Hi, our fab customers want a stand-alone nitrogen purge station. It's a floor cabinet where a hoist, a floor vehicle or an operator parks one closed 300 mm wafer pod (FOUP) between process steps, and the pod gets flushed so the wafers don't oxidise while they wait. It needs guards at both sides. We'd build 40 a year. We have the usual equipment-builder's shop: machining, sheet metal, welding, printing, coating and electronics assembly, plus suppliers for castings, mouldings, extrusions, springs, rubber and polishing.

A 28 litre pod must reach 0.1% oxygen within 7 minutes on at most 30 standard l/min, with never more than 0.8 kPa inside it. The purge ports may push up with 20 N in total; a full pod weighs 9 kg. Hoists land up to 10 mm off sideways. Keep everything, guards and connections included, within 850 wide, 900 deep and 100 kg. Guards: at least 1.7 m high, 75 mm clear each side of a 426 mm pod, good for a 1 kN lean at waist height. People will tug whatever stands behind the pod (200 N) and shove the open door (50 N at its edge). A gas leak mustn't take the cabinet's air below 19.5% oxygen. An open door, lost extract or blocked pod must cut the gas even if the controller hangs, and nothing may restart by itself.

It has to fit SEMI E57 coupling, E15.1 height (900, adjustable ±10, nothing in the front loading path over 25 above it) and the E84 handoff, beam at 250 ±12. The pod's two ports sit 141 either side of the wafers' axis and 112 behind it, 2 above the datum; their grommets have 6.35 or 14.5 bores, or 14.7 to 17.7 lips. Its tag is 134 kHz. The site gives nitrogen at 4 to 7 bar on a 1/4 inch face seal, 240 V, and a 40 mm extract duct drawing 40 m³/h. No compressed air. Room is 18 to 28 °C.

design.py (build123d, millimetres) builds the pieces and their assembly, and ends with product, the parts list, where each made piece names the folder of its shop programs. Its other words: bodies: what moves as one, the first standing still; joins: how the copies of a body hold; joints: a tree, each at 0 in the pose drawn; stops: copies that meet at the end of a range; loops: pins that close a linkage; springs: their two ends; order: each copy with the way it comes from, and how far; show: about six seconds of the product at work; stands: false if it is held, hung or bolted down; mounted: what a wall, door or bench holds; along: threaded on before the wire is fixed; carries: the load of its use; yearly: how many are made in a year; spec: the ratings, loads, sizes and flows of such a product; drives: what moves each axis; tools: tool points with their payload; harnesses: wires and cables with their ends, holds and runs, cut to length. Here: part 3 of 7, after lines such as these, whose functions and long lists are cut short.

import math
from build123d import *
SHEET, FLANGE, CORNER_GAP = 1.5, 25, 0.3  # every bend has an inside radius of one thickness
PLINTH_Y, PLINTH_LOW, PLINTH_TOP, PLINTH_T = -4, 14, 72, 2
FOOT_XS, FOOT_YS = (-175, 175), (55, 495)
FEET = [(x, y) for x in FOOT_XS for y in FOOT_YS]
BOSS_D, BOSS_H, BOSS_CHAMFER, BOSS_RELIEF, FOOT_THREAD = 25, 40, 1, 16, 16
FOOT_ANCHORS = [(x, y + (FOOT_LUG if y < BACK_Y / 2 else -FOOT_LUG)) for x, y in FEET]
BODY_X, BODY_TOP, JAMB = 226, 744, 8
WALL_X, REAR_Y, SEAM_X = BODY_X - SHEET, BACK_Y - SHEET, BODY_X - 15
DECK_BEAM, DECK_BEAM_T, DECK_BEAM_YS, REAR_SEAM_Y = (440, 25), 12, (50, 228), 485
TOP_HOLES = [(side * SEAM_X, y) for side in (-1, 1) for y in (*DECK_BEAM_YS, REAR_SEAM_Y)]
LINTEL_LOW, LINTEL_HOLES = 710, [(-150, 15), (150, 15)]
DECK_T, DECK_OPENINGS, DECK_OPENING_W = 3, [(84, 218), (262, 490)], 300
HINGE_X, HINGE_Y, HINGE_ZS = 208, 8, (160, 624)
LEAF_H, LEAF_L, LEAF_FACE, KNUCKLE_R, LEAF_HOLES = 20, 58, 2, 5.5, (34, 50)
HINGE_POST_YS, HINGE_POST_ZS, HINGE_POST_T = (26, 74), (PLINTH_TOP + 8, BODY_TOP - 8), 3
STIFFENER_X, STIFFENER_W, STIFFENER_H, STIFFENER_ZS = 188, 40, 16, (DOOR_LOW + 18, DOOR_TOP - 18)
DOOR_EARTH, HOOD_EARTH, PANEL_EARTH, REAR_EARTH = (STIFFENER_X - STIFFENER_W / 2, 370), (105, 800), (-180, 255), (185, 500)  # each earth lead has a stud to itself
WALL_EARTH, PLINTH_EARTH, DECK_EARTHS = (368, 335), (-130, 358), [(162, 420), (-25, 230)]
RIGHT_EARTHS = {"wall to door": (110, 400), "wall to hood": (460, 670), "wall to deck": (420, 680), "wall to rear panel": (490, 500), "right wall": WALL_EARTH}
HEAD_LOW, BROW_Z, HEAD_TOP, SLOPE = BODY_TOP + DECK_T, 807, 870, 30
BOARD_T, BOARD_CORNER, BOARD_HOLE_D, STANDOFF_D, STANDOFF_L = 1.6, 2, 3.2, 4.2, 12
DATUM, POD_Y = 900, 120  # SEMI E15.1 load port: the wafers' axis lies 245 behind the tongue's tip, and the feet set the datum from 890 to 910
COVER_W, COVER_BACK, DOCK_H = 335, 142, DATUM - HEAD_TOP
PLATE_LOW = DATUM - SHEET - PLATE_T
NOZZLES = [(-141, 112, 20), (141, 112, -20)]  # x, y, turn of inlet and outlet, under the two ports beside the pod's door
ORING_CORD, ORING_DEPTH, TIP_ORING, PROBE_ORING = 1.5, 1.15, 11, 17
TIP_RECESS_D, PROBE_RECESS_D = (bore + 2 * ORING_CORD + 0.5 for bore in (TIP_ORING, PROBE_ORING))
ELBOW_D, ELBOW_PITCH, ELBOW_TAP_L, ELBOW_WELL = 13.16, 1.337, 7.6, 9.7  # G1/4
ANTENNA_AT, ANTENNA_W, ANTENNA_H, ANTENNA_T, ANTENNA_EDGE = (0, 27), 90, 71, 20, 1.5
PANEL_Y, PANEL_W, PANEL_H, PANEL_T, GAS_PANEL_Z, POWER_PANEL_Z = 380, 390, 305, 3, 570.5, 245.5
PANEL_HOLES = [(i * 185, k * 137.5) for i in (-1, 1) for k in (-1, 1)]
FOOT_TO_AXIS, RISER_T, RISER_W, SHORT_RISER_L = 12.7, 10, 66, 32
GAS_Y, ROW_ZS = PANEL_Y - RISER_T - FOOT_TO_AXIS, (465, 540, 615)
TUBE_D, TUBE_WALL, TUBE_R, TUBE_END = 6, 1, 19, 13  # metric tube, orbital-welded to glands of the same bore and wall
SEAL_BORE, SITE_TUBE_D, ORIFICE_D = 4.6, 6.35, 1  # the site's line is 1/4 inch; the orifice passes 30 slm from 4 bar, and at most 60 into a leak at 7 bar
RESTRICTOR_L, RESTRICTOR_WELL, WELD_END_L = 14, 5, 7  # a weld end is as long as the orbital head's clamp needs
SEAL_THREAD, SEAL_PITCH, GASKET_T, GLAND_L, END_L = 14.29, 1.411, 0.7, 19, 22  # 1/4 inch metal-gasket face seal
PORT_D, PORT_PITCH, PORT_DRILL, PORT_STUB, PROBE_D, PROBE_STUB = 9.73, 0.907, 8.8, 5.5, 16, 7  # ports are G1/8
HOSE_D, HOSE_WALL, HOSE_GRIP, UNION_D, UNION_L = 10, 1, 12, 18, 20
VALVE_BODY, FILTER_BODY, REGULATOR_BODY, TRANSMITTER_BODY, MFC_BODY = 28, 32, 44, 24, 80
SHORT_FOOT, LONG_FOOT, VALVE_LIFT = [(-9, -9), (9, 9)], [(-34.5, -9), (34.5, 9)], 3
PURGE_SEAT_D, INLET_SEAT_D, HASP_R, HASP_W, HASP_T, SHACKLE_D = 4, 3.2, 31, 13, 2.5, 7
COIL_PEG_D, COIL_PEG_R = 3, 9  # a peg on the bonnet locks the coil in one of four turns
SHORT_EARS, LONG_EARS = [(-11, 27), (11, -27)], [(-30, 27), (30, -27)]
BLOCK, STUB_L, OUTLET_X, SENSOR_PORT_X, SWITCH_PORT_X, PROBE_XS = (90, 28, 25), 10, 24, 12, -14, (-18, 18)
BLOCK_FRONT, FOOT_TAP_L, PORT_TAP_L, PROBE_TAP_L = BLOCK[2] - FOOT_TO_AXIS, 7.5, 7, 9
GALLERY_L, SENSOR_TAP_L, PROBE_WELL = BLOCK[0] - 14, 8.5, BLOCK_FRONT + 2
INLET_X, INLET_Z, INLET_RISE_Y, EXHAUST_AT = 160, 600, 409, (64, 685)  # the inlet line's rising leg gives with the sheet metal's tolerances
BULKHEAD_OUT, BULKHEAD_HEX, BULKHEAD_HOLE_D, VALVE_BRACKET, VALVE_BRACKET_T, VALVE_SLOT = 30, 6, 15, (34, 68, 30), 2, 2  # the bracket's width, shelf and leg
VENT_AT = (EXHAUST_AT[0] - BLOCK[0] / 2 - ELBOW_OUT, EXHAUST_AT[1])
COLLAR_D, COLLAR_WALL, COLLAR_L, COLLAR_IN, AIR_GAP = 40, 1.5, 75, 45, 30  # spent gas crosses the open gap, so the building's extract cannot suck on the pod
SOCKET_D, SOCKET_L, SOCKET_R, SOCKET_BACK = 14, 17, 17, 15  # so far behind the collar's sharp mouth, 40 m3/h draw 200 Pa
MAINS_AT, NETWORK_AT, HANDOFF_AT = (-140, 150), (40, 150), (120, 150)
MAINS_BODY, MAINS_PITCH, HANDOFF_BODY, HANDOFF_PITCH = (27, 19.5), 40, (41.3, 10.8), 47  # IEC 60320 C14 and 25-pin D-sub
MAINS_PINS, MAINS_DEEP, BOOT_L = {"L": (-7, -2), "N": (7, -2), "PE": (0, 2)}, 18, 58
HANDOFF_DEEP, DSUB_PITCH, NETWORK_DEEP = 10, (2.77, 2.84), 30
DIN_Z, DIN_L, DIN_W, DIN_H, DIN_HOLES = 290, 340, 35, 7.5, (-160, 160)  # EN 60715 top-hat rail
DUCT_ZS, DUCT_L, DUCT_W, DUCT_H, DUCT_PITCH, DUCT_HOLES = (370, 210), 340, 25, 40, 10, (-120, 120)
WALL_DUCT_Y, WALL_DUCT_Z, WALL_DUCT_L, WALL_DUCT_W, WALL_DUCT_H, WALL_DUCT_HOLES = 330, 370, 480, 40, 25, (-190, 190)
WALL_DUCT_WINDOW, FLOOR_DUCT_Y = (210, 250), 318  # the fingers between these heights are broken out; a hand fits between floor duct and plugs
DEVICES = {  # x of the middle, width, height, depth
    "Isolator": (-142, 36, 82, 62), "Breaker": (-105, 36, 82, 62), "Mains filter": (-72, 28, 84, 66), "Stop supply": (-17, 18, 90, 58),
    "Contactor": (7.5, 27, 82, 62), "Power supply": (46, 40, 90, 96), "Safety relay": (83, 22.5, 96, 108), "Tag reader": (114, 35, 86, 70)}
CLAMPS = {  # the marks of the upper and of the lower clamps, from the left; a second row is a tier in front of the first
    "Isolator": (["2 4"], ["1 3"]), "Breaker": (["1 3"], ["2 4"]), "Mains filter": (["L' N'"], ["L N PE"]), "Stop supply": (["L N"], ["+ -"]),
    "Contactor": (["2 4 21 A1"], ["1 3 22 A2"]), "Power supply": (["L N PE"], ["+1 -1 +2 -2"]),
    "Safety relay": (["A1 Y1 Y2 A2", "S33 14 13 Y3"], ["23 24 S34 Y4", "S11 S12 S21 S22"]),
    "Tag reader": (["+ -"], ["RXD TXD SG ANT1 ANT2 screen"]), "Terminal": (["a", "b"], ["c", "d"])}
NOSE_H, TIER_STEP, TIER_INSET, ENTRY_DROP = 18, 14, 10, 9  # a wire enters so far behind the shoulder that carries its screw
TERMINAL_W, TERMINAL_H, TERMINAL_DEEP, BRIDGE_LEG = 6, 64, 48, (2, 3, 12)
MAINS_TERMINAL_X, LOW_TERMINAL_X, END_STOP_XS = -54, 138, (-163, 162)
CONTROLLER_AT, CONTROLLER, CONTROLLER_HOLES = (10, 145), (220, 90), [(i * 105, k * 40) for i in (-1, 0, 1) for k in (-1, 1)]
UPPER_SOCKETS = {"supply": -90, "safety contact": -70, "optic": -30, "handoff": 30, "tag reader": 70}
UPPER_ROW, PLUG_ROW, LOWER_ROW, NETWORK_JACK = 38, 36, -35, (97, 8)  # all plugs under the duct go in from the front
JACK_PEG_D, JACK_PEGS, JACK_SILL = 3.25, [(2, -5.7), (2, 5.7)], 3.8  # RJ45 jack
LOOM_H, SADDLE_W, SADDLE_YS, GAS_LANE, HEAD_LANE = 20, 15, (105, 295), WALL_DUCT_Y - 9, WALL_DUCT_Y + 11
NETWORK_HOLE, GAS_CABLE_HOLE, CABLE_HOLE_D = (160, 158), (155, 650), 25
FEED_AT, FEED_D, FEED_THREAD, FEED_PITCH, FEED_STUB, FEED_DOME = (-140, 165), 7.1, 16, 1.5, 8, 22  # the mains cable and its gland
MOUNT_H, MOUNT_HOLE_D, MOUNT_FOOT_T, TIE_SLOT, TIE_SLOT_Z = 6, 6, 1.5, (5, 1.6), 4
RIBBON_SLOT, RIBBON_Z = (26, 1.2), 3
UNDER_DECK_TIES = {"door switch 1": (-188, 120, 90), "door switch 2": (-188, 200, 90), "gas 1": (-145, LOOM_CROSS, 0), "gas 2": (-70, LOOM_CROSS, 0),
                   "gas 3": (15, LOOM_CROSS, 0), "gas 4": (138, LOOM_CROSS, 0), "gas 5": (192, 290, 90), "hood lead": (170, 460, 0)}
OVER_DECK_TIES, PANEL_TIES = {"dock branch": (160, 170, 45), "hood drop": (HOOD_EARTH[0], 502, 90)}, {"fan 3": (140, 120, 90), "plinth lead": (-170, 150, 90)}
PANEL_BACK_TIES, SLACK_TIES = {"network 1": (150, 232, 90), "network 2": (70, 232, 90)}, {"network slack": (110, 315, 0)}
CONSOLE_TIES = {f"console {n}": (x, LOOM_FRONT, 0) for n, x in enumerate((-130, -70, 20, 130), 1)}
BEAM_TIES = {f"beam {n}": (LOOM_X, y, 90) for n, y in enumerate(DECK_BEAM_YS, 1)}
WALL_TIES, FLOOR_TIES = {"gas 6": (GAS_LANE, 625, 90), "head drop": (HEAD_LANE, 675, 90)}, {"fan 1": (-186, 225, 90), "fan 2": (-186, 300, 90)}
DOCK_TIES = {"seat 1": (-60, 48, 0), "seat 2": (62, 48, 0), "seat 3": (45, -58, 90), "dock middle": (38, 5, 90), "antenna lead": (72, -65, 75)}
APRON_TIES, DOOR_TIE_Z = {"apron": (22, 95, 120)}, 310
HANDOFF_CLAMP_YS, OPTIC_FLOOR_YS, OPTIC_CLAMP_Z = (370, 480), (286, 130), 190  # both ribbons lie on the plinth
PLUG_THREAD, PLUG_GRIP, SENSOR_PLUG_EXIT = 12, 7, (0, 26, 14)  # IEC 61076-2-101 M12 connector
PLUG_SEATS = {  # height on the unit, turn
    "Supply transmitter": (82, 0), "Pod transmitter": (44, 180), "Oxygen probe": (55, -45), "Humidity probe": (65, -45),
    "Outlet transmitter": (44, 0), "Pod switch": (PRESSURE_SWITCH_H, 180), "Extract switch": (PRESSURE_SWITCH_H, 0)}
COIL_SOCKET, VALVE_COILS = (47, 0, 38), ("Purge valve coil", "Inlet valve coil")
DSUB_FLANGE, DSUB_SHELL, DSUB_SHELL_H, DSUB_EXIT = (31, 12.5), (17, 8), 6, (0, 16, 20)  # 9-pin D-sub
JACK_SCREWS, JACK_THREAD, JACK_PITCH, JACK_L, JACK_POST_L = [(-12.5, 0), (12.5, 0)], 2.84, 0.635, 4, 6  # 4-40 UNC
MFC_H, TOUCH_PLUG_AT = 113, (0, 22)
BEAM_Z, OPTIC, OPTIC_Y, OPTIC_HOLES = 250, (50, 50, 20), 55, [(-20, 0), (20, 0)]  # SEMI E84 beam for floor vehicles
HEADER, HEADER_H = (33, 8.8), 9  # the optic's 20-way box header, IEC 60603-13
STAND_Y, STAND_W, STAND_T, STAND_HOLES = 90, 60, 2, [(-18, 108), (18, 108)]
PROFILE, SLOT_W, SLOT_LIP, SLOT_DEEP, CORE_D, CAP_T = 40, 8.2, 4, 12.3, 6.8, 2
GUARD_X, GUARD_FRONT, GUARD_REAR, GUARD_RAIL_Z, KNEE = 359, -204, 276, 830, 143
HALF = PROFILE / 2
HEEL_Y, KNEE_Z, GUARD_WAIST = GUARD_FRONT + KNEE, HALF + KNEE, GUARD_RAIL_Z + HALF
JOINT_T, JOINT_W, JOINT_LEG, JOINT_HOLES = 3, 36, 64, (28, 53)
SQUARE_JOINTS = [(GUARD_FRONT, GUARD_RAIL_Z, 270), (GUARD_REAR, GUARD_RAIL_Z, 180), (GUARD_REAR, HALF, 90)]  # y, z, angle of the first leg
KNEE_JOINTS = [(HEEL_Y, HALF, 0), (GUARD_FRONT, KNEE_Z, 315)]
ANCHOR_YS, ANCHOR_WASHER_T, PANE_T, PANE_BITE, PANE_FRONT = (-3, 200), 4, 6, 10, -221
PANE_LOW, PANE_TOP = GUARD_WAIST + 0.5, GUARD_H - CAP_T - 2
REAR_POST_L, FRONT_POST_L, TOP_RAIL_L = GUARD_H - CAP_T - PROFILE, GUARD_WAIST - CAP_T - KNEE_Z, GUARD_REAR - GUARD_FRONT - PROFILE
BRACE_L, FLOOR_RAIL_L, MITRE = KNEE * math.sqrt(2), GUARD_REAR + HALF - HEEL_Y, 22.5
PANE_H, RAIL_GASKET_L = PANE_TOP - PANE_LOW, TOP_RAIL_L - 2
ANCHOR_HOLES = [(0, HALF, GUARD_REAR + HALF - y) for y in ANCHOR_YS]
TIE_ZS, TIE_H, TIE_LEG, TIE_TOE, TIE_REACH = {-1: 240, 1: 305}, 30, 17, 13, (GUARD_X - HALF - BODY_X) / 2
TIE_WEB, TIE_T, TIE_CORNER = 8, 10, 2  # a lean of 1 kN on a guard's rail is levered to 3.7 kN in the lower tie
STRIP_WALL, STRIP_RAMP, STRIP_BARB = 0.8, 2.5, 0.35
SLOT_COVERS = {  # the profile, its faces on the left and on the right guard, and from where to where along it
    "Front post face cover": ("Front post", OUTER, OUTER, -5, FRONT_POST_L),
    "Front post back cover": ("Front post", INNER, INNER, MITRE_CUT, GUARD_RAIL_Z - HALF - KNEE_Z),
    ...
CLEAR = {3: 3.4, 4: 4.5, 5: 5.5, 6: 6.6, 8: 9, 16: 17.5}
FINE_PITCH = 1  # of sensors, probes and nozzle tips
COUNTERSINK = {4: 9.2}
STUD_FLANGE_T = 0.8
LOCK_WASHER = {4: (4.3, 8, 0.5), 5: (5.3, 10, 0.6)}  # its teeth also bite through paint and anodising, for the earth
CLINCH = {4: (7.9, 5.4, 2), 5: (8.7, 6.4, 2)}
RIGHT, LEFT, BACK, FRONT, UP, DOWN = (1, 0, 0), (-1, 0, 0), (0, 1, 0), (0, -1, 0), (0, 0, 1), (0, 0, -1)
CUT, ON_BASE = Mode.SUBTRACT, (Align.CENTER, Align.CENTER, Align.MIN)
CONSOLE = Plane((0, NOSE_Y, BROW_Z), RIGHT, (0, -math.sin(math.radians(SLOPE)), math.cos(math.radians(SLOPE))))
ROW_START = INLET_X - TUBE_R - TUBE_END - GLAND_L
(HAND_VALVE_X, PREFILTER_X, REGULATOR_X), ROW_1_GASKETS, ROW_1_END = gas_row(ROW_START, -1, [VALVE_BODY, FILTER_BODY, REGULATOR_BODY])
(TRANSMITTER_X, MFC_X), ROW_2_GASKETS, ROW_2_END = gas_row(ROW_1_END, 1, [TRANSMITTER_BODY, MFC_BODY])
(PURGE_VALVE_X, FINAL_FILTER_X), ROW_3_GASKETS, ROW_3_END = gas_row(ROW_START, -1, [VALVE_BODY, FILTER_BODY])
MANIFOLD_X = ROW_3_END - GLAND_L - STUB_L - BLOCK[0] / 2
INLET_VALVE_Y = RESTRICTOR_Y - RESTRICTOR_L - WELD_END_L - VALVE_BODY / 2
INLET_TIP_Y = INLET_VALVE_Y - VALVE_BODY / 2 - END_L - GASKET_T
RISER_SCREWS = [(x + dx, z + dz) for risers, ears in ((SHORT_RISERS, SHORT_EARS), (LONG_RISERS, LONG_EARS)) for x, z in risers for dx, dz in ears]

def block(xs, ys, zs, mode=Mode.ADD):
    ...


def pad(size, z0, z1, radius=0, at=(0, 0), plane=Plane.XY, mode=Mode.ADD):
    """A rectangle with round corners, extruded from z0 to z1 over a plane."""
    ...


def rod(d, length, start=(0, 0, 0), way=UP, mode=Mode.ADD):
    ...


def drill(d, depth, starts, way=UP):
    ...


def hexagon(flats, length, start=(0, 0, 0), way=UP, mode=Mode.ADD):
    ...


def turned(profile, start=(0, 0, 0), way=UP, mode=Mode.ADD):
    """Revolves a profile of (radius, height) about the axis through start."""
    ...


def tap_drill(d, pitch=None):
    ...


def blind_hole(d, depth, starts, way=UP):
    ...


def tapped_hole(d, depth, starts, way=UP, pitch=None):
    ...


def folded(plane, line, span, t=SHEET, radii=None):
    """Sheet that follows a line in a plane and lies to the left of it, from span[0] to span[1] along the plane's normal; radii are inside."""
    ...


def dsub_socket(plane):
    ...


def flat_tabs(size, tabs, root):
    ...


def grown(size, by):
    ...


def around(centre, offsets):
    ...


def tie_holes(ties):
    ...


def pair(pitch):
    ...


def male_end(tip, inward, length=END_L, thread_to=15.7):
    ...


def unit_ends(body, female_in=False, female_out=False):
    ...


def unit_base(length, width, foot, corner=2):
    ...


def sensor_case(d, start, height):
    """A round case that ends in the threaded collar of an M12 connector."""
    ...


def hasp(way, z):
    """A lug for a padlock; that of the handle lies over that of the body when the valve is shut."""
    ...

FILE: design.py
def make_hand_valve():
    with BuildPart() as valve:
        unit_base(VALVE_BODY, VALVE_BODY, SHORT_FOOT)
        hexagon(24, 12, (0, 0, BLOCK_FRONT))
        rod(18, 36)
        hasp(FRONT, 35.5 - HASP_T)
        drill(12, 41, [(0, 0, 36)], DOWN)
        drill(SEAL_BORE, VALVE_BODY, [(-VALVE_BODY / 2, 0, 0)], RIGHT)
        unit_ends(VALVE_BODY)
    return valve.part


def make_hand_valve_handle():
    with BuildPart() as handle:
        rod(11.94, 41, (0, 0, -5))
        rod(28, 8, (0, 0, 36))
        pad((48, 10), 36, 54, 4)
        hasp(RIGHT, 36)
        drill(SEAL_BORE, 12, [(-6, 0, 0)], RIGHT)
    return handle.part


def make_gas_filter():
    with BuildPart() as case:
        rod(22, FILTER_BODY, (-FILTER_BODY / 2, 0, 0), RIGHT)
        chamfer(case.edges().filter_by(GeomType.CIRCLE), 1.5)
        drill(SEAL_BORE, FILTER_BODY, [(-FILTER_BODY / 2, 0, 0)], RIGHT)
        unit_ends(FILTER_BODY, female_in=True)
    return case.part


def make_regulator():
    with BuildPart() as regulator:
        unit_base(REGULATOR_BODY, REGULATOR_BODY, SHORT_FOOT)
        turned([(0, BLOCK_FRONT), (21, BLOCK_FRONT), (21, 30), (15, 38), (15, 66), (5, 66), (5, 46), (0, 46)])
        drill(SEAL_BORE, REGULATOR_BODY, [(-REGULATOR_BODY / 2, 0, 0)], RIGHT)
        unit_ends(REGULATOR_BODY, female_in=True)
        for d, depth in ((PORT_D, PORT_TAP_L), (3, REGULATOR_BODY / 2 - 1)):  # the gauge's port
            drill(d, depth, [(0, REGULATOR_BODY / 2, 0)], FRONT)
    return regulator.part


def make_pressure_gauge():
    """Shows what the regulator is set to; its stem points along -y and its dial looks along +z."""
    middle, dial = (0, 33), 11
    with BuildPart() as gauge:
        rod(PORT_D, PORT_STUB, way=FRONT)
        block((-6, 6), (0, 16), (-6, 6))
        turned([(0, -9), (20, -9), (20, 13), (18.5, 13), (18.5, dial), (0, dial)], (*middle, 0))
        with Locations((*middle, dial)):
            with PolarLocations(15.5, 21, 135, 270, endpoint=True):
                Box(3, 0.5, 0.6, mode=CUT)
            Box(14, 1.2, 0.8, rotation=(0, 0, 290), align=(Align.MIN, Align.CENTER, Align.MIN))
            Cylinder(2.5, 1.2, align=ON_BASE)
        drill(3, 8, [(0, -PORT_STUB, 0)], BACK)
    return gauge.part


def make_regulator_knob():
    with BuildPart() as knob:
        turned([(0, 46), (4.97, 46), (4.97, 66), (22, 66), (22, 86), (19, 89), (0, 89)])
        with Locations((0, 0, 66)), PolarLocations(25, 8):
            Cylinder(5.5, 23, align=ON_BASE, mode=CUT)
    return knob.part


def make_supply_transmitter():
    height, _ = PLUG_SEATS["Supply transmitter"]
    with BuildPart() as transmitter:
        Box(TRANSMITTER_BODY, 22, 22)
        rod(18, 18)
        sensor_case(24, 18, height)
        drill(SEAL_BORE, TRANSMITTER_BODY, [(-TRANSMITTER_BODY / 2, 0, 0)], RIGHT)
        unit_ends(TRANSMITTER_BODY, female_out=True)
    return transmitter.part


def make_flow_controller():
    with BuildPart() as controller:
        unit_base(MFC_BODY, 28, LONG_FOOT)
        drill(SEAL_BORE, MFC_BODY, [(-MFC_BODY / 2, 0, 0)], RIGHT)
        unit_ends(MFC_BODY)
    return controller.part


def make_flow_controller_case():
    with BuildPart() as case:
        pad((MFC_BODY - 2, 28), BLOCK_FRONT, MFC_H - 1, 3)
        dsub_socket(Plane.XY.offset(MFC_H))
    return case.part


def solenoid_body(seat):
    """Gas rises through the seat in the middle and leaves by the port beside it."""
    unit_base(VALVE_BODY, VALVE_BODY, SHORT_FOOT)
    hexagon(24, 6, (0, 0, BLOCK_FRONT))
    rod(12, 58)
    rod(COIL_PEG_D, COIL_PEG_D, (COIL_PEG_R, 0, BLOCK_FRONT + 6))
    turned([(0, -2.3), (seat / 2, -2.3), (seat / 2, 6), (10, 6), (10, 11), (4, 11), (4, 40 + VALVE_LIFT), (0, 40 + VALVE_LIFT)], mode=CUT)
    drill(4, 7, [(7.5, 0, 0)])
    drill(SEAL_BORE, VALVE_BODY / 2, [(-VALVE_BODY / 2, 0, 0)], RIGHT)
    drill(SEAL_BORE, 9, [(VALVE_BODY / 2, 0, 0)], LEFT)


def make_inlet_valve():
    with BuildPart() as valve:
        solenoid_body(INLET_SEAT_D)
        rod(TUBE_D, WELD_END_L, (-VALVE_BODY / 2, 0, 0), LEFT)
        drill(TUBE_D - 2 * TUBE_WALL, WELD_END_L, [(-VALVE_BODY / 2, 0, 0)], LEFT)
        male_end((VALVE_BODY / 2 + END_L, 0, 0), LEFT)
    return valve.part


def make_purge_valve():
    with BuildPart() as valve:
        solenoid_body(PURGE_SEAT_D)
        unit_ends(VALVE_BODY)
    return valve.part


def make_valve_coil():
    with BuildPart() as coil:
        pad((30, 30), BLOCK_FRONT + 6, 54, 4)
        block((15, 38), (-11, 11), (26, 50))
        rod(PLUG_THREAD, PLUG_GRIP + 2, COIL_SOCKET, LEFT)
        Hole(6)
        drill(COIL_PEG_D, COIL_PEG_D + 1, [place.position + (0, 0, BLOCK_FRONT + 6) for place in PolarLocations(COIL_PEG_R, 4)])
    return coil.part


def make_valve_plunger():
    with BuildPart() as plunger:
        rod(7.94, 34, (0, 0, 6))
    return plunger.part


def make_manifold():
    """Feeds the inlet nozzle and carries the pod transmitter and the pod switch; its inlet is a weld end of the tube's size, and a plug closes its gallery."""
    length, width, _ = BLOCK
    with BuildPart() as manifold:
        unit_base(length, width, LONG_FOOT, corner=0)
        rod(TUBE_D, STUB_L, (-length / 2, 0, 0), LEFT)
        drill(TUBE_D - 2 * TUBE_WALL, STUB_L + length - GALLERY_L, [(-length / 2 - STUB_L, 0, 0)], RIGHT)
        blind_hole(PORT_DRILL, GALLERY_L, [(length / 2, 0, 0)], LEFT)
        drill(PORT_D, PORT_TAP_L, [(length / 2, 0, 0)], LEFT)
        tapped_hole(ELBOW_D, ELBOW_TAP_L, [(OUTLET_X, 0, BLOCK_FRONT)], DOWN, ELBOW_PITCH)
        tapped_hole(PORT_D, SENSOR_TAP_L, [(SENSOR_PORT_X, -width / 2, 0)], BACK, PORT_PITCH)
        tapped_hole(PORT_D, PORT_TAP_L, [(SWITCH_PORT_X, 0, BLOCK_FRONT)], DOWN, PORT_PITCH)
    return manifold.part


def make_exhaust_block():
    """The gas that leaves the pod passes the oxygen and humidity probes; its pressure here tells how much of it comes back."""
    length, width, _ = BLOCK
    with BuildPart() as body:
        unit_base(length, width, LONG_FOOT)
        drill(tap_drill(ELBOW_D, ELBOW_PITCH), length, [(-length / 2, 0, 0)], RIGHT)
        drill(ELBOW_D, ELBOW_TAP_L, [(-length / 2, 0, 0), (length / 2 - ELBOW_TAP_L, 0, 0)], RIGHT)
        for d, depth in ((PROBE_RECESS_D, ORING_DEPTH), (PROBE_D, PROBE_TAP_L), (tap_drill(PROBE_D, FINE_PITCH), PROBE_WELL)):
            drill(d, depth, [(x, 0, BLOCK_FRONT) for x in PROBE_XS], DOWN)
        tapped_hole(PORT_D, SENSOR_TAP_L, [(0, width / 2, 0)], FRONT, PORT_PITCH)
    return body.part


def make_probe(name, d):
    height, _ = PLUG_SEATS[name]
    with BuildPart() as probe:
        rod(PROBE_D, PROBE_STUB, way=DOWN)
        hexagon(24, 6)
        sensor_case(d, 6, height)
    return probe.part


def make_gallery_plug():
    with BuildPart() as plug:
        rod(PORT_D, PORT_STUB, way=DOWN)
        rod(14, 3)
        hexagon(5, 4, (0, 0, 3), DOWN, CUT)
    return plug.part


def make_pressure_sensor(name, d):
    height, _ = PLUG_SEATS[name]
    with BuildPart() as sensor:
        rod(PORT_D, PORT_STUB, way=DOWN)
        hexagon(17, 8)
        sensor_case(d, 8, height)
        drill(3, 8, [(0, 0, -PORT_STUB)])
    return sensor.part


def make_relief_valve():
    """Hangs under a nozzle, next to the pod, and blows off into the air that the fan draws down past the dock."""
    with BuildPart() as valve:
        rod(ELBOW_D, PORT_STUB, way=DOWN)
        hexagon(19, 7)
        rod(22, 21, (0, 0, 7))
        drill(9, 10, [(0, 0, -PORT_STUB)])
        drill(9, 22, [(-11, 0, 19)], RIGHT)
    return valve.part


def make_exhaust_bulkhead():
    with BuildPart() as union:
        hexagon(UNION_D + 3, 5)
        rod(HOSE_D + 6, HOSE_GRIP)
        rod(UNION_D, UNION_L, way=DOWN)
        Hole(HOSE_D / 2 - HOSE_WALL)
        drill(HOSE_D, HOSE_GRIP, [(0, 0, -UNION_L), (0, 0, 0)])
    return union.part


def riser(length, foot, ears):
    """Is screwed to its unit on the bench, and to the gas panel from the door's side."""
    pad((length, RISER_W), 0, RISER_T)
    drill(CLEAR[4], RISER_T, ears)
    with Locations(*[Plane(Vector(hole), z_dir=DOWN) for hole in foot]):
        CounterSinkHole(CLEAR[4] / 2, COUNTERSINK[4] / 2, counter_sink_angle=90)


def make_short_riser():
    with BuildPart() as spacer:
        riser(SHORT_RISER_L, SHORT_FOOT, SHORT_EARS)
    return spacer.part


def make_long_riser():
    with BuildPart() as spacer:
        riser(MFC_BODY, LONG_FOOT, LONG_EARS)
    return spacer.part


def bent_tube(corners):
    with BuildLine() as path:
        FilletPolyline(*corners, radius=TUBE_R)
    with BuildSketch(Plane(corners[0], z_dir=Vector(corners[1]) - Vector(corners[0]))) as section:
        Circle(TUBE_D / 2)
        Circle(TUBE_D / 2 - TUBE_WALL, mode=CUT)
    sweep(section.sketch, path.wire())


TUBE_LEG = TUBE_END + TUBE_R
INLET_LINE = [(0, 0, 0)] + [(TUBE_LEG, y - GAS_Y, z - ROW_ZS[0])
                            for y, z in ((GAS_Y, ROW_ZS[0]), (INLET_RISE_Y, ROW_ZS[0]), (INLET_RISE_Y, INLET_Z), (INLET_TIP_Y - GLAND_L, INLET_Z))]
REGULATED_LINE = [(0, 0, 0), (-TUBE_LEG, 0, 0), (-TUBE_LEG, ROW_ZS[1] - ROW_ZS[0], 0), (0, ROW_ZS[1] - ROW_ZS[0], 0)]
METERED_LINE = [(0, 0, 0), (TUBE_LEG, 0, 0), (TUBE_LEG, ROW_ZS[1] - ROW_ZS[2], 0), (ROW_2_END - ROW_START, ROW_ZS[1] - ROW_ZS[2], 0)]


def make_inlet_line():
    with BuildPart() as line:
        bent_tube(INLET_LINE)
    return line.part


def make_regulated_line():
    with BuildPart() as line:
        bent_tube(REGULATED_LINE)
    return line.part


def make_metered_line():
    with BuildPart() as line:
        bent_tube(METERED_LINE)
    return line.part


def make_gas_panel():
    to_panel = (0, -GAS_PANEL_Z)
    with BuildPart() as panel:
        with BuildSketch():
            RectangleRounded(PANEL_W, PANEL_H, 4)
            with Locations(*around(to_panel, [(PANEL_W / 2, ROW_ZS[0])])):  # the inlet line slides into this notch
                SlotCenterToCenter(PANEL_W - 2 * INLET_X, 14, mode=CUT)
        extrude(amount=PANEL_T)
        drill(CLEAR[5], PANEL_T, PANEL_HOLES)
        drill(CLINCH[4][1], PANEL_T, around(to_panel, RISER_SCREWS))
        drill(CABLE_HOLE_D, PANEL_T, around(to_panel, [VENT_AT, GAS_CABLE_HOLE]))
    return panel.part


# ---- Electrical set

RAIL_SCREWS = [(x, DIN_Z) for x in DIN_HOLES] + [(x, z) for z in DUCT_ZS for x in DUCT_HOLES]


def make_power_panel():
    to_panel = (0, -POWER_PANEL_Z)
    with BuildPart() as panel:
        pad((PANEL_W, PANEL_H), 0, PANEL_T, 4)
        drill(CLEAR[5], PANEL_T, PANEL_HOLES)
        drill(CLINCH[4][1], PANEL_T, around(to_panel, RAIL_SCREWS))
        drill(4, PANEL_T, around(to_panel, [PANEL_EARTH]))
        drill(STANDOFF_D, PANEL_T, around(to_panel, around(CONTROLLER_AT, CONTROLLER_HOLES)))
        drill(CABLE_HOLE_D, PANEL_T, around(to_panel, [NETWORK_HOLE]))
        drill(FEED_THREAD + 0.3, PANEL_T, around(to_panel, [FEED_AT]))
        drill(MOUNT_HOLE_D, PANEL_T, around(to_panel, tie_holes(PANEL_TIES | PANEL_BACK_TIES)))
    return panel.part


def make_grommet():
    r = CABLE_HOLE_D / 2
    with BuildPart() as grommet:
        turned([(r - 2.5, -1.5), (r + 2, -1.5), (r + 2, 0), (r, 0), (r, PANEL_T), (r + 0.6, PANEL_T), (r - 0.5, PANEL_T + 3), (r - 2.5, PANEL_T + 3)])
    return grommet.part


def make_wire_saddle():
    """Carries a loom along x, with its middle LOOM_H over the adhesive foot."""
    with BuildPart() as saddle:
        pad((18, 18), 0, 2, 2)
        pad((4, 6), 2, LOOM_H - 8)
        pad((18, 18), -2, 2, 3, (0, LOOM_H), Plane.YZ)
        pad((SADDLE_W, SADDLE_W), -2, 2, 1.5, (0, LOOM_H), Plane.YZ, CUT)
        pad((4, 1), LOOM_H, LOOM_H + 9, mode=CUT)
    return saddle.part


def tie_bridge(size):
    """Carries a bundle along x; the tie passes under its top."""
    pad(size, 0, MOUNT_H, 2)
    pad(TIE_SLOT, -size[1], size[1], at=(0, TIE_SLOT_Z), plane=Plane.XZ, mode=CUT)


def make_push_mount():
    r = MOUNT_HOLE_D / 2
    with BuildPart() as mount:
        tie_bridge((14, 10))
        turned([(0, 0), (r, 0), (r, -PANEL_T), (r + 0.4, -PANEL_T), (r - 1, -PANEL_T - 4), (0, -PANEL_T - 4)])
        pad((2.5, MOUNT_HOLE_D + 1), -PANEL_T - 4, 0, mode=CUT)
    return mount.part


def make_tie_mount():
    with BuildPart() as mount:
        pad((19, 19), 0, MOUNT_FOOT_T, 2)
        tie_bridge((12, 12))
        with Locations((0, 0, MOUNT_H)):
            CounterBoreHole(CLEAR[3] / 2, 3, MOUNT_H - MOUNT_FOOT_T)
    return mount.part


def make_ribbon_clamp():
    """Its arm latches over a ribbon that runs along x."""
    with BuildPart() as clamp:
        pad((14, RIBBON_SLOT[0] + 6), 0, MOUNT_FOOT_T, 2)
        pad((8, RIBBON_SLOT[0] + 4), 0, 2 * RIBBON_Z, 1)
        pad(RIBBON_SLOT, -4, 4, at=(0, RIBBON_Z), plane=Plane.YZ, mode=CUT)
    return clamp.part


def make_cable_gland():
    with BuildPart() as gland:
        rod(FEED_THREAD, FEED_STUB, way=DOWN)
        hexagon(19, 4)
        turned([(0, 0), (FEED_THREAD / 2, 0), (FEED_THREAD / 2, FEED_DOME - 3), (FEED_D / 2 + 2, FEED_DOME), (0, FEED_DOME)])
        hexagon(19, 9, (0, 0, 7))
        Hole(FEED_D / 2)
    return gland.part


def make_din_rail():
    with BuildPart() as rail:
        hat = [(-DIN_W / 2, DIN_H - 1), (-13.5, DIN_H - 1), (-13.5, 0), (13.5, 0), (13.5, DIN_H - 1), (DIN_W / 2, DIN_H - 1)]
        folded(Plane.YZ, hat, (-DIN_L / 2, DIN_L / 2), 1)
        drill(CLEAR[4], 1, [(x, 0) for x in DIN_HOLES])
    return rail.part


def make_wire_duct(length, width, height, holes, window=None):
    with BuildPart() as duct:
        pad((length, width), 0, height - 2)
        pad((length, width + 1), height - 2, height)
        pad((length, width - 3), 1.5, height, mode=CUT)
        with Locations((0, 0, 8)), GridLocations(DUCT_PITCH, 0, length // DUCT_PITCH - 1, 1):
            Box(5, width + 1, height, align=ON_BASE, mode=CUT)
        if window:
            block(window, (0, width), (8, height), CUT)
        drill(CLEAR[4], 1.5, [(x, 0) for x in holes])
    return duct.part


def make_wall_duct():
    return make_wire_duct(WALL_DUCT_L, WALL_DUCT_W, WALL_DUCT_H, WALL_DUCT_HOLES, [z - WALL_DUCT_Z for z in WALL_DUCT_WINDOW])


def make_duct_lid(length, width):
    with BuildPart() as lid:
        pad((length, width + 3), -3.5, 1.2)
        pad((length, width + 1), -2, 0, mode=CUT)
        pad((length, width), -3.5, -2, mode=CUT)
    return lid.part


def rail_case(width, height, depth, tiers=1):
    """A case that clips over the rail's lips, with a shoulder above and below for each tier of clamps."""
    for tier in range(tiers):
        pad((width, height - 2 * tier * TIER_INSET), -4, depth - NOSE_H - (tiers - 1 - tier) * TIER_STEP)
    pad((width, min(45, height - 2 * tiers * TIER_INSET)), depth - NOSE_H, depth)
    pad((width, DIN_W), -1, 0, mode=CUT)
    pad((width, DIN_W - 1), -4, -1, mode=CUT)


def wire_entries(name):
    """Where the wires enter a rail device or terminal block, by the marks of their clamps."""
    width, height, depth = DEVICES[name][1:] if name in DEVICES else (TERMINAL_W, TERMINAL_H, TERMINAL_DEEP)
    return {mark: (width * ((pole + 0.5) / len(row.split()) - 0.5), side * (height / 2 - tier * TIER_INSET),
                   depth - NOSE_H - (len(rows) - 1 - tier) * TIER_STEP - ENTRY_DROP)
            for side, rows in zip((1, -1), CLAMPS[name]) for tier, row in enumerate(rows) for pole, mark in enumerate(row.split())}


def screw_clamps(name):
    for x, y, z in wire_entries(name).values():
        drill(4, 9, [(x, y, z)], (0, -y, 0))
        drill(4, 4, [(x, y - math.copysign(TIER_INSET / 2, y), z + ENTRY_DROP)], DOWN)


def make_device(name, toggle=False, vents=False):
    _, width, height, depth = DEVICES[name]
    with BuildPart() as device:
        rail_case(width, height, depth, len(CLAMPS[name][0]))
        screw_clamps(name)
        if toggle:
            pad((width - 6, 7), depth, depth + 9, 1.5, (0, 6))
        else:
            pad((width - 8, 28), depth - 0.6, depth, 1, mode=CUT)
        if vents:
            with Locations((0, 0, 45)), GridLocations(5, height, 6, 2):
                Box(2, 4, 30, mode=CUT)
    return device.part


def make_terminal():
    with BuildPart() as terminal:
        rail_case(TERMINAL_W - 0.2, TERMINAL_H, TERMINAL_DEEP, tiers=2)
        screw_clamps("Terminal")
        pad(BRIDGE_LEG[:2], TERMINAL_DEEP - BRIDGE_LEG[2], TERMINAL_DEEP, mode=CUT)
    return terminal.part


def make_terminal_bridge():
    with BuildPart() as bridge:
        pad((2 * TERMINAL_W - 1, 5), 0, 4, 1)
        for leg in pair(TERMINAL_W):
            pad(grown(BRIDGE_LEG[:2], 0.05), -BRIDGE_LEG[2], 0, at=leg)
    return bridge.part


def make_end_stop():
    with BuildPart() as stop:
        rail_case(TERMINAL_W - 0.2, 44, 34)
        drill(4, 4, [(0, 0, 34)], DOWN)
    return stop.part


def make_controller_board():
    with BuildPart() as board:
        pad(CONTROLLER, 0, BOARD_T, BOARD_CORNER)
        drill(BOARD_HOLE_D, BOARD_T, CONTROLLER_HOLES)
        drill(JACK_PEG_D, BOARD_T, around(NETWORK_JACK, JACK_PEGS))
    return board.part


def strain_relief(d, end):
    """The ribbed sleeve by which a cable leaves a plug, along +y."""
    _, reach, height = end
    turned([(0, 0), (d / 2, 0), (d / 2, reach - 8), (3, reach), (0, reach)], (0, 0, height), BACK)
    for back in (2, 4, 6):
        rod(d - back, 1, (0, reach - 9 + back, height), BACK)


def make_sensor_plug():
    """Angled M12 socket; the origin is on the face that meets the sensor's collar."""
    with BuildPart() as plug:
        rod(12, SENSOR_PLUG_EXIT[2] + 8)
        fillet(plug.edges().sort_by(Axis.Z)[-1], 2)
        rod(15, PLUG_GRIP + 5, (0, 0, -PLUG_GRIP))
        with Locations((0, 0, 1 - PLUG_GRIP)), PolarLocations(7.5, 12):
            Box(0.8, 1.2, PLUG_GRIP + 3, align=ON_BASE, mode=CUT)
        drill(PLUG_THREAD, PLUG_GRIP, [(0, 0, 0)], DOWN)
        strain_relief(11, SENSOR_PLUG_EXIT)
    return plug.part


def make_dsub_plug():
    with BuildPart() as plug:
        pad(grown(DSUB_FLANGE, 2), 0, 9, 2)
        pad((DSUB_SHELL[0] + 1, DSUB_FLANGE[1] + 2), 9, DSUB_EXIT[2] + 8, 2)
        pad(grown(DSUB_SHELL, 0.2), 0, DSUB_SHELL_H, 2, mode=CUT)
        for x, y in JACK_SCREWS:
            rod(JACK_THREAD, JACK_L, (x, y, 0), DOWN)
            rod(5, 12, (x, y, 9))
        strain_relief(11, DSUB_EXIT)
    return plug.part


def make_optic_stand():
    shelf = BEAM_Z - OPTIC[2] / 2 - PLINTH_TOP
    with BuildPart() as stand:
        line = [(OPTIC_Y - OPTIC[1] / 2, shelf - STAND_T), (STAND_Y, shelf - STAND_T), (STAND_Y, 0), (STAND_Y + 30, 0)]
        folded(Plane.YZ, line, (-STAND_W / 2, STAND_W / 2), STAND_T)
        drill(CLEAR[5], STAND_T, STAND_HOLES)
        drill(CLEAR[3], STAND_T, [(x, OPTIC_Y + y, shelf) for x, y in OPTIC_HOLES], DOWN)
    return stand.part


def make_handoff_optic():
    with BuildPart() as optic:
        pad(OPTIC[:2], 0, OPTIC[2], 2)
        pad((32, 10), OPTIC[1] / 2 - 1, OPTIC[1] / 2, 2, (0, OPTIC[2] / 2), Plane.XZ, CUT)
        back = Plane((0, OPTIC[1] / 2, OPTIC[2] / 2), LEFT, BACK)
        pad(HEADER, 0, HEADER_H, plane=back)
        pad(grown(HEADER, -2.6), 2, HEADER_H, plane=back, mode=CUT)
        drill(CLEAR[3], OPTIC[2], OPTIC_HOLES)
    return optic.part


def make_mains_inlet():
    with BuildPart() as inlet:
        pad((MAINS_PITCH + 10, 22.5), 0, 3, 5)
        pad(MAINS_BODY, -MAINS_DEEP, 0, 1)
        pad((24.5, 16.5), -14, 3, 2, mode=CUT)
        flat_tabs((2, 4, MAINS_DEEP), MAINS_PINS, 0)
        flat_tabs((0.8, 4.8, 8), MAINS_PINS, -MAINS_DEEP)  # IEC 61210 tabs
        drill(CLEAR[3], 3, pair(MAINS_PITCH))
    return inlet.part


def make_inlet_boot():
    """Stretches over the inlet's body, and covers its live tabs and the end of the cable's sheath."""
    with BuildPart() as boot:
        pad(grown(MAINS_BODY, 3), -BOOT_L, -4, 2.5)
        pad(grown(MAINS_BODY, -0.5), 1.5 - BOOT_L, -4, 1, mode=CUT)
        drill(FEED_D + 0.4, 1.5, [(0, 0, -BOOT_L)])
    return boot.part


def handoff_pin(n):
    middle, row = (7, 1) if n <= 13 else (19.5, -1)
    return (middle - n) * DSUB_PITCH[0], row * DSUB_PITCH[1] / 2


def make_handoff_socket():
    with BuildPart() as socket:
        pad((HANDOFF_PITCH + 6, 12.5), 0, 1, 1)
        pad(HANDOFF_BODY, -HANDOFF_DEEP, 0, 1)
        pad((38.4, 7.9), 1, 7, 2.5)
        drill(1.1, 4, [(*handoff_pin(n), 7) for n in range(1, 26)], DOWN)
        drill(3.1, 1, pair(HANDOFF_PITCH))
    return socket.part


def make_jack_post():
    with BuildPart() as post:
        hexagon(4.75, DSUB_SHELL_H)
        rod(3, JACK_POST_L, way=DOWN)
        drill(JACK_THREAD, JACK_L + 1, [(0, 0, DSUB_SHELL_H)], DOWN)
    return post.part


def make_network_socket():
    with BuildPart() as socket:
        rod(26, 4)
        rod(20, NETWORK_DEEP, way=DOWN)
        pad((11.8, 8.4), -10, 4, mode=CUT)
        pad((11.8, 8.4), -NETWORK_DEEP, 12 - NETWORK_DEEP, mode=CUT)
    return socket.part

# ---- Side guards

def slotted_profile(length, mitre_start=False, mitre_end=False):
    """40 x 40 aluminium profile with four 8 mm slots, along +z; a mitre shortens its +y side."""
    lip, root = HALF - SLOT_LIP, HALF - SLOT_DEEP
    slot = [(root, 5.7), (root + 4.5, 10.2), (lip, 10.2), (lip, SLOT_W / 2), (HALF, SLOT_W / 2)]
    with BuildSketch(Plane.XY.offset(-HALF)) as section:
        RectangleRounded(PROFILE, PROFILE, 3)
        Circle(CORE_D / 2, mode=CUT)
        with PolarLocations(0, 4):
            Polygon(*[(x, -y) for x, y in slot], *slot[::-1], align=None, mode=CUT)
        with GridLocations(30, 30, 2, 2):
            Rectangle(5.5, 5.5, mode=CUT)
    extrude(section.sketch, length + PROFILE, dir=UP)
    lean = math.tan(math.radians(MITRE))
    split(bisect_by=Plane((0, 0, 0), z_dir=(0, -lean * mitre_start, 1)))
    split(bisect_by=Plane((0, 0, length), z_dir=(0, -lean * mitre_end, -1)))


def make_rear_post():
    with BuildPart() as post:
        slotted_profile(REAR_POST_L)
    return post.part


def make_front_post():
    with BuildPart() as post:
        slotted_profile(FRONT_POST_L, mitre_start=True)
    return post.part


def make_top_rail():
    with BuildPart() as rail:
        slotted_profile(TOP_RAIL_L)
    return rail.part


def make_knee_brace():
    with BuildPart() as brace:
        slotted_profile(BRACE_L, mitre_start=True, mitre_end=True)
    return brace.part


def make_floor_rail():
    with BuildPart() as rail:
        slotted_profile(FLOOR_RAIL_L, mitre_end=True)
        drill(CLEAR[8], PROFILE, ANCHOR_HOLES, FRONT)
    return rail.part


def joining_plate(angle):
    """Two legs, along +x and at the angle, about the point where the profiles' centre lines meet."""
    second, half = Vector(1, 0).rotate(Axis.Z, angle), JOINT_W / 2
    across, inner = second.rotate(Axis.Z, 90) * half, Vector(half / math.tan(math.radians(angle / 2)), half)
    with BuildSketch() as outline:
        Polygon(-inner, (JOINT_LEG, -half), (JOINT_LEG, half), inner, second * JOINT_LEG - across, second * JOINT_LEG + across, align=None)
        fillet(outline.vertices(), 2)
        with Locations(*[leg * reach for leg in (Vector(1, 0), second) for reach in JOINT_HOLES]):
            Circle(CLEAR[6] / 2, mode=CUT)
    extrude(outline.sketch, JOINT_T / 2, both=True)


def make_corner_plate():
    with BuildPart() as plate:
        joining_plate(90)
    return plate.part


def make_knee_plate():
    with BuildPart() as plate:
        joining_plate(135)
    return plate.part


def make_slot_nut(holes):
    """The origin is on the shoulders that bear under the slot's lips."""
    length = holes[-1][0] - holes[0][0] + 14
    with BuildPart() as nut:
        pad((length, 13), -5, 0)
        pad((length, SLOT_W - 0.4), 0, 2.5)
        drill(6, 7.5, [(x, y, -5) for x, y in holes])
    return nut.part


def make_end_cap():
    with BuildPart() as cap:
        pad((PROFILE, PROFILE), 0, CAP_T, 3)
        rod(CORE_D + 0.08, 8, way=DOWN)
    return cap.part


def make_slot_cover(name):
    """A strip that stands on a slot's floor, snaps under its lips and keeps dust out; its face is on y = 0."""
    *_, start, end = SLOT_COVERS[name]
    side = SLOT_W / 2
    half = [(side, 0), (side, SLOT_LIP), (side + STRIP_BARB, SLOT_LIP), (side, SLOT_LIP + STRIP_RAMP), (side, SLOT_DEEP),
            (side - STRIP_WALL, SLOT_DEEP), (side - STRIP_WALL, STRIP_WALL)]
    with BuildPart() as strip:
        with BuildSketch():
            Polygon(*half, *[(-x, y) for x, y in half[::-1]], align=None)
        extrude(amount=end - start, dir=UP)
    return strip.part


def make_pane():
    """Its tongues sit in the slots of the top rail and the rear post; the origin is level with the rail's top."""
    front, rear, low = GUARD_FRONT + HALF + 3, GUARD_REAR - HALF, PANE_LOW - GUARD_WAIST
    with BuildPart() as pane:
        with BuildSketch(Plane.YZ):
            Polygon((PANE_FRONT, low), (front, low), (front, -PANE_BITE), (rear - 3, -PANE_BITE), (rear - 3, low), (rear + PANE_BITE, low),
                    (rear + PANE_BITE, PANE_TOP - GUARD_WAIST), (PANE_FRONT, PANE_TOP - GUARD_WAIST), align=None)
        extrude(amount=PANE_T / 2, both=True)
        fillet(pane.edges().filter_by(Axis.X), 2.5)
    return pane.part


def pane_channel(width, depth, bite, length, barb=0):
    """A rubber channel along +z with its mouth on y = 0; its jaws squeeze the pane, and its barbs catch under the slot's lips."""
    jaw, side = PANE_T / 2 - 0.3, width / 2
    barbs = [(side, SLOT_LIP), (side + barb, SLOT_LIP), (side, SLOT_LIP + 3)] if barb else []
    half = [(jaw, bite), (jaw, 0), (side, 0), *barbs, (side, depth)]
    with BuildSketch() as section:
        Polygon(*half, *[(-x, y) for x, y in half[::-1]], align=None)
    extrude(section.sketch, length, dir=UP)


def make_post_gasket():
    with BuildPart() as gasket:
        pane_channel(SLOT_W, SLOT_DEEP, PANE_BITE, PANE_H, barb=0.6)
    return gasket.part


def make_rail_gasket():
    with BuildPart() as gasket:
        pane_channel(SLOT_W, SLOT_DEEP, PANE_BITE, RAIL_GASKET_L, barb=0.6)
    return gasket.part


def make_edge_trim():
    with BuildPart() as trim:
        pane_channel(PANE_T + 2, 5, 4, PANE_H)
    return trim.part


def make_guard_tie():
    """Ties a guard's rear post to the cabinet's side."""
    with BuildPart() as tie:
        block((-TIE_REACH, TIE_REACH), (-TIE_TOE, TIE_LEG), (-TIE_H / 2, TIE_H / 2))
        block((TIE_T - TIE_REACH, TIE_REACH - TIE_T), (-TIE_TOE, TIE_LEG - TIE_WEB), (-TIE_H / 2, TIE_H / 2), CUT)
        fillet(tie.edges().filter_by(Axis.Z).group_by(Axis.Y)[1], TIE_CORNER)
        drill(CLEAR[6], 2 * TIE_REACH, [(-TIE_REACH, 0, 0)], RIGHT)
    return tie.part


# ---- Where each copy goes

def at(x, y, z, way=UP, across=None):
    return Location(Plane((x, y, z), across, way) if across else Plane((x, y, z), z_dir=way))


def facing(spots, y, flow=1):
    """Places at (x, z) spots whose +z looks at the door."""
    return [at(x, y, z, FRONT, (flow, 0, 0)) for x, z in spots]


def backward(spots, y):
    return [at(x, y, z, BACK, LEFT) for x, z in spots]


def level(spots, z, way=UP):
    return [at(x, y, z, way, RIGHT) for x, y in spots]


def on_dock(spots, z, way=UP):
    return level(around((0, POD_Y), spots), z, way)


def on_console(spots, height, way=UP):
    return [Location(CONSOLE) * place for place in level(spots, height, way)]


def on_rail(device):
    return facing([(DEVICES[device][0], DIN_Z)], DIN_Y)


def within(outer, inner):
    return [a * b for a in outer for b in inner]


def mounts(ties, face, *more):
    return {name: face([(a, b)], *more)[0] * Rot(0, 0, turn) for name, (a, b, turn) in ties.items()}


def on_wall(spots, x=WALL_X):
    return [at(x, y, z, LEFT, BACK) for y, z in spots]


def on_guards(y, z, way=UP, across=RIGHT):
    return [at(side * GUARD_X, y, z, way, across) for side in (-1, 1)]


def on_joints(joints, off, reaches):
    """Places along both legs of each joint, on both faces of both guards, looking outward."""
    legs = [(y, z, Vector(0, 1, 0).rotate(Axis.X, first + turn)) for (y, z, first), opening in joints for turn in (0, opening)]
    return [at(side * GUARD_X + face * off, y + leg.Y * reach, z + leg.Z * reach, (face, 0, 0), leg)
            for side in (-1, 1) for y, z, leg in legs for face in (-1, 1) for reach in reaches]


def plates_at(joints):
    return [at(side * GUARD_X + face * (HALF + JOINT_T / 2), y, z, RIGHT, Vector(0, 1, 0).rotate(Axis.X, first))
            for side in (-1, 1) for y, z, first in joints for face in (-1, 1)]


JOINTS = [(joint, 90) for joint in SQUARE_JOINTS] + [(joint, 135) for joint in KNEE_JOINTS]
HINGES = [Pos(HINGE_X, HINGE_Y, z) for z in HINGE_ZS]
WASHER_T = LOCK_WASHER[4][2]
# An earth point's lead leaves along its +x.
WELDED_EARTHS = {name: at(WALL_X, y, z, LEFT, DOWN if name in ("wall to door", "wall to rear panel") else UP) for name, (y, z) in RIGHT_EARTHS.items()} | {
    "door": at(DOOR_EARTH[0], SHEET + STIFFENER_H, DOOR_EARTH[1], BACK, DOWN), "hood": at(HOOD_EARTH[0], REAR_Y, HOOD_EARTH[1], FRONT, DOWN),
    "left wall": at(-WALL_X, *WALL_EARTH, RIGHT, UP)}
PRESSED_EARTHS = {  # with the thickness of the sheet
    "panel": (at(PANEL_EARTH[0], PANEL_Y, PANEL_EARTH[1], FRONT, DOWN), PANEL_T), "rear panel": (at(REAR_EARTH[0], REAR_Y, REAR_EARTH[1], FRONT, DOWN), SHEET),
    "plinth": (at(*PLINTH_EARTH, PLINTH_TOP, UP, LEFT), PLINTH_T), "deck": (at(*DECK_EARTHS[0], BODY_TOP, DOWN, RIGHT), DECK_T),
    "deck to dock": (at(*DECK_EARTHS[1], BODY_TOP, DOWN, FRONT), DECK_T)}
EARTH_TAGS = {name: place * Pos(0, 0, STUD_FLANGE_T) for name, place in WELDED_EARTHS.items()} | {name: place for name, (place, _) in PRESSED_EARTHS.items()}
NOZZLE_PLACES = [Location((x, POD_Y + y, PLATE_LOW), turn) for x, y, turn in NOZZLES]
DECK_SCREWS = [(x, y) for x, y in TOP_HOLES + LINTEL_HOLES if y not in DECK_BEAM_YS]
ANTENNA = Pos(CONSOLE.from_local_coords((*ANTENNA_AT, DOCK_H)))
GLANDS = [at(INLET_X, INLET_TIP_Y, INLET_Z, BACK), at(ROW_START, GAS_Y, ROW_ZS[0], LEFT), at(ROW_1_END, GAS_Y, ROW_ZS[0], RIGHT),
          at(ROW_1_END, GAS_Y, ROW_ZS[1], RIGHT), at(ROW_2_END, GAS_Y, ROW_ZS[1], LEFT), at(ROW_START, GAS_Y, ROW_ZS[2], LEFT), at(ROW_3_END, GAS_Y, ROW_ZS[2], RIGHT),
          at(INLET_X, REAR_Y + BULKHEAD_OUT + GASKET_T, INLET_Z, FRONT)]  # the site's supply line is welded to the last
ROW_GASKETS = [at(x - GASKET_T / 2, GAS_Y, z, RIGHT) for row, z in zip((ROW_1_GASKETS, ROW_2_GASKETS, ROW_3_GASKETS), ROW_ZS) for x in row]
HAND_VALVE, REGULATOR = facing([(HAND_VALVE_X, ROW_ZS[0])], GAS_Y, -1), facing([(REGULATOR_X, ROW_ZS[0])], GAS_Y, -1)
FLOW_CONTROLLER, PURGE_VALVE = facing([(MFC_X, ROW_ZS[1])], GAS_Y), facing([(PURGE_VALVE_X, ROW_ZS[2])], GAS_Y, -1)
MANIFOLD, EXHAUST_BLOCK = facing([(MANIFOLD_X, ROW_ZS[2])], GAS_Y, -1), facing([EXHAUST_AT], GAS_Y)
INLET_VALVE = [at(INLET_X, INLET_VALVE_Y, INLET_Z, UP, FRONT)]
EXTRACT_SOCKET = [at(VENT_AT[0] + SOCKET_R, REAR_Y - COLLAR_IN + SOCKET_BACK, VENT_AT[1], RIGHT, UP)]
PROBES = within(EXHAUST_BLOCK, level([(x, 0) for x in PROBE_XS], BLOCK_FRONT))
SOCKET_HOLES = around(MAINS_AT, pair(MAINS_PITCH)), around(HANDOFF_AT, pair(HANDOFF_PITCH))
DIN_Y, CONTROLLER_Y = PANEL_Y - DIN_H, PANEL_Y + PANEL_T - STANDOFF_L
DUCTS, WALL_DUCT = facing([(0, z) for z in DUCT_ZS], PANEL_Y), [at(WALL_X, WALL_DUCT_Y, WALL_DUCT_Z, LEFT, UP)]
FLOOR_DUCT = level([(0, FLOOR_DUCT_Y)], PLINTH_TOP)
PUSH_MOUNTS = (mounts(UNDER_DECK_TIES, level, BODY_TOP, DOWN) | mounts(OVER_DECK_TIES, level, HEAD_LOW) | mounts(PANEL_TIES, facing, PANEL_Y)
               | mounts(PANEL_BACK_TIES, backward, PANEL_Y + PANEL_T))
DOOR_TIES, POST_TIES = {"door loop": (DOOR_EARTH[0], DOOR_TIE_Z, 90)}, {"post loop": (sum(HINGE_POST_YS) / 2, DOOR_TIE_Z, 90)}
TIE_MOUNTS = (mounts(CONSOLE_TIES, level, HEAD_LOW) | mounts(BEAM_TIES, level, HEAD_LOW + DECK_BEAM_T) | mounts(WALL_TIES, on_wall)
              | mounts(FLOOR_TIES, level, PLINTH_TOP) | mounts(DOCK_TIES, on_dock, PLATE_LOW, DOWN) | mounts(APRON_TIES, on_console, DOCK_H - SHEET, DOWN)
              | mounts(DOOR_TIES, backward, SHEET + STIFFENER_H) | mounts(POST_TIES, on_wall, HINGE_X + LEAF_FACE)
              | mounts(SLACK_TIES, backward, PANEL_Y + PANEL_T))
OPTIC_DROP, OPTIC_RISE = Vector(CONTROLLER_AT[0] + UPPER_SOCKETS["optic"], OPTIC_FLOOR_YS[0], PLINTH_TOP), Vector(0, OPTIC_FLOOR_YS[1], PLINTH_TOP)
EARTH_TERMINAL_XS = [MAINS_TERMINAL_X + k * TERMINAL_W for k in (0, 1, 4)]
TERMINAL_XS = [MAINS_TERMINAL_X + k * TERMINAL_W for k in (2, 3)] + [LOW_TERMINAL_X + k * TERMINAL_W for k in range(4)]
SLOT_NUT_HOLES = pair(JOINT_HOLES[1] - JOINT_HOLES[0])
ANCHORS = [(side * GUARD_X, y) for side in (-1, 1) for y in ANCHOR_YS]

PLACES = {
    "Plinth": [Pos(0, 0, PLINTH_TOP)],
    "Foot boss": level(FEET, PLINTH_TOP - PLINTH_T - BOSS_H),
    "Cross member": [Pos(0, y, PLINTH_TOP - PLINTH_T) for y in FOOT_YS],
    "Levelling foot": [Location((x, y, 0), 180 * (lug < y)) for (x, y), (_, lug) in zip(FEET, FOOT_ANCHORS)],
    "Foot nut": level(FEET, PLINTH_TOP),
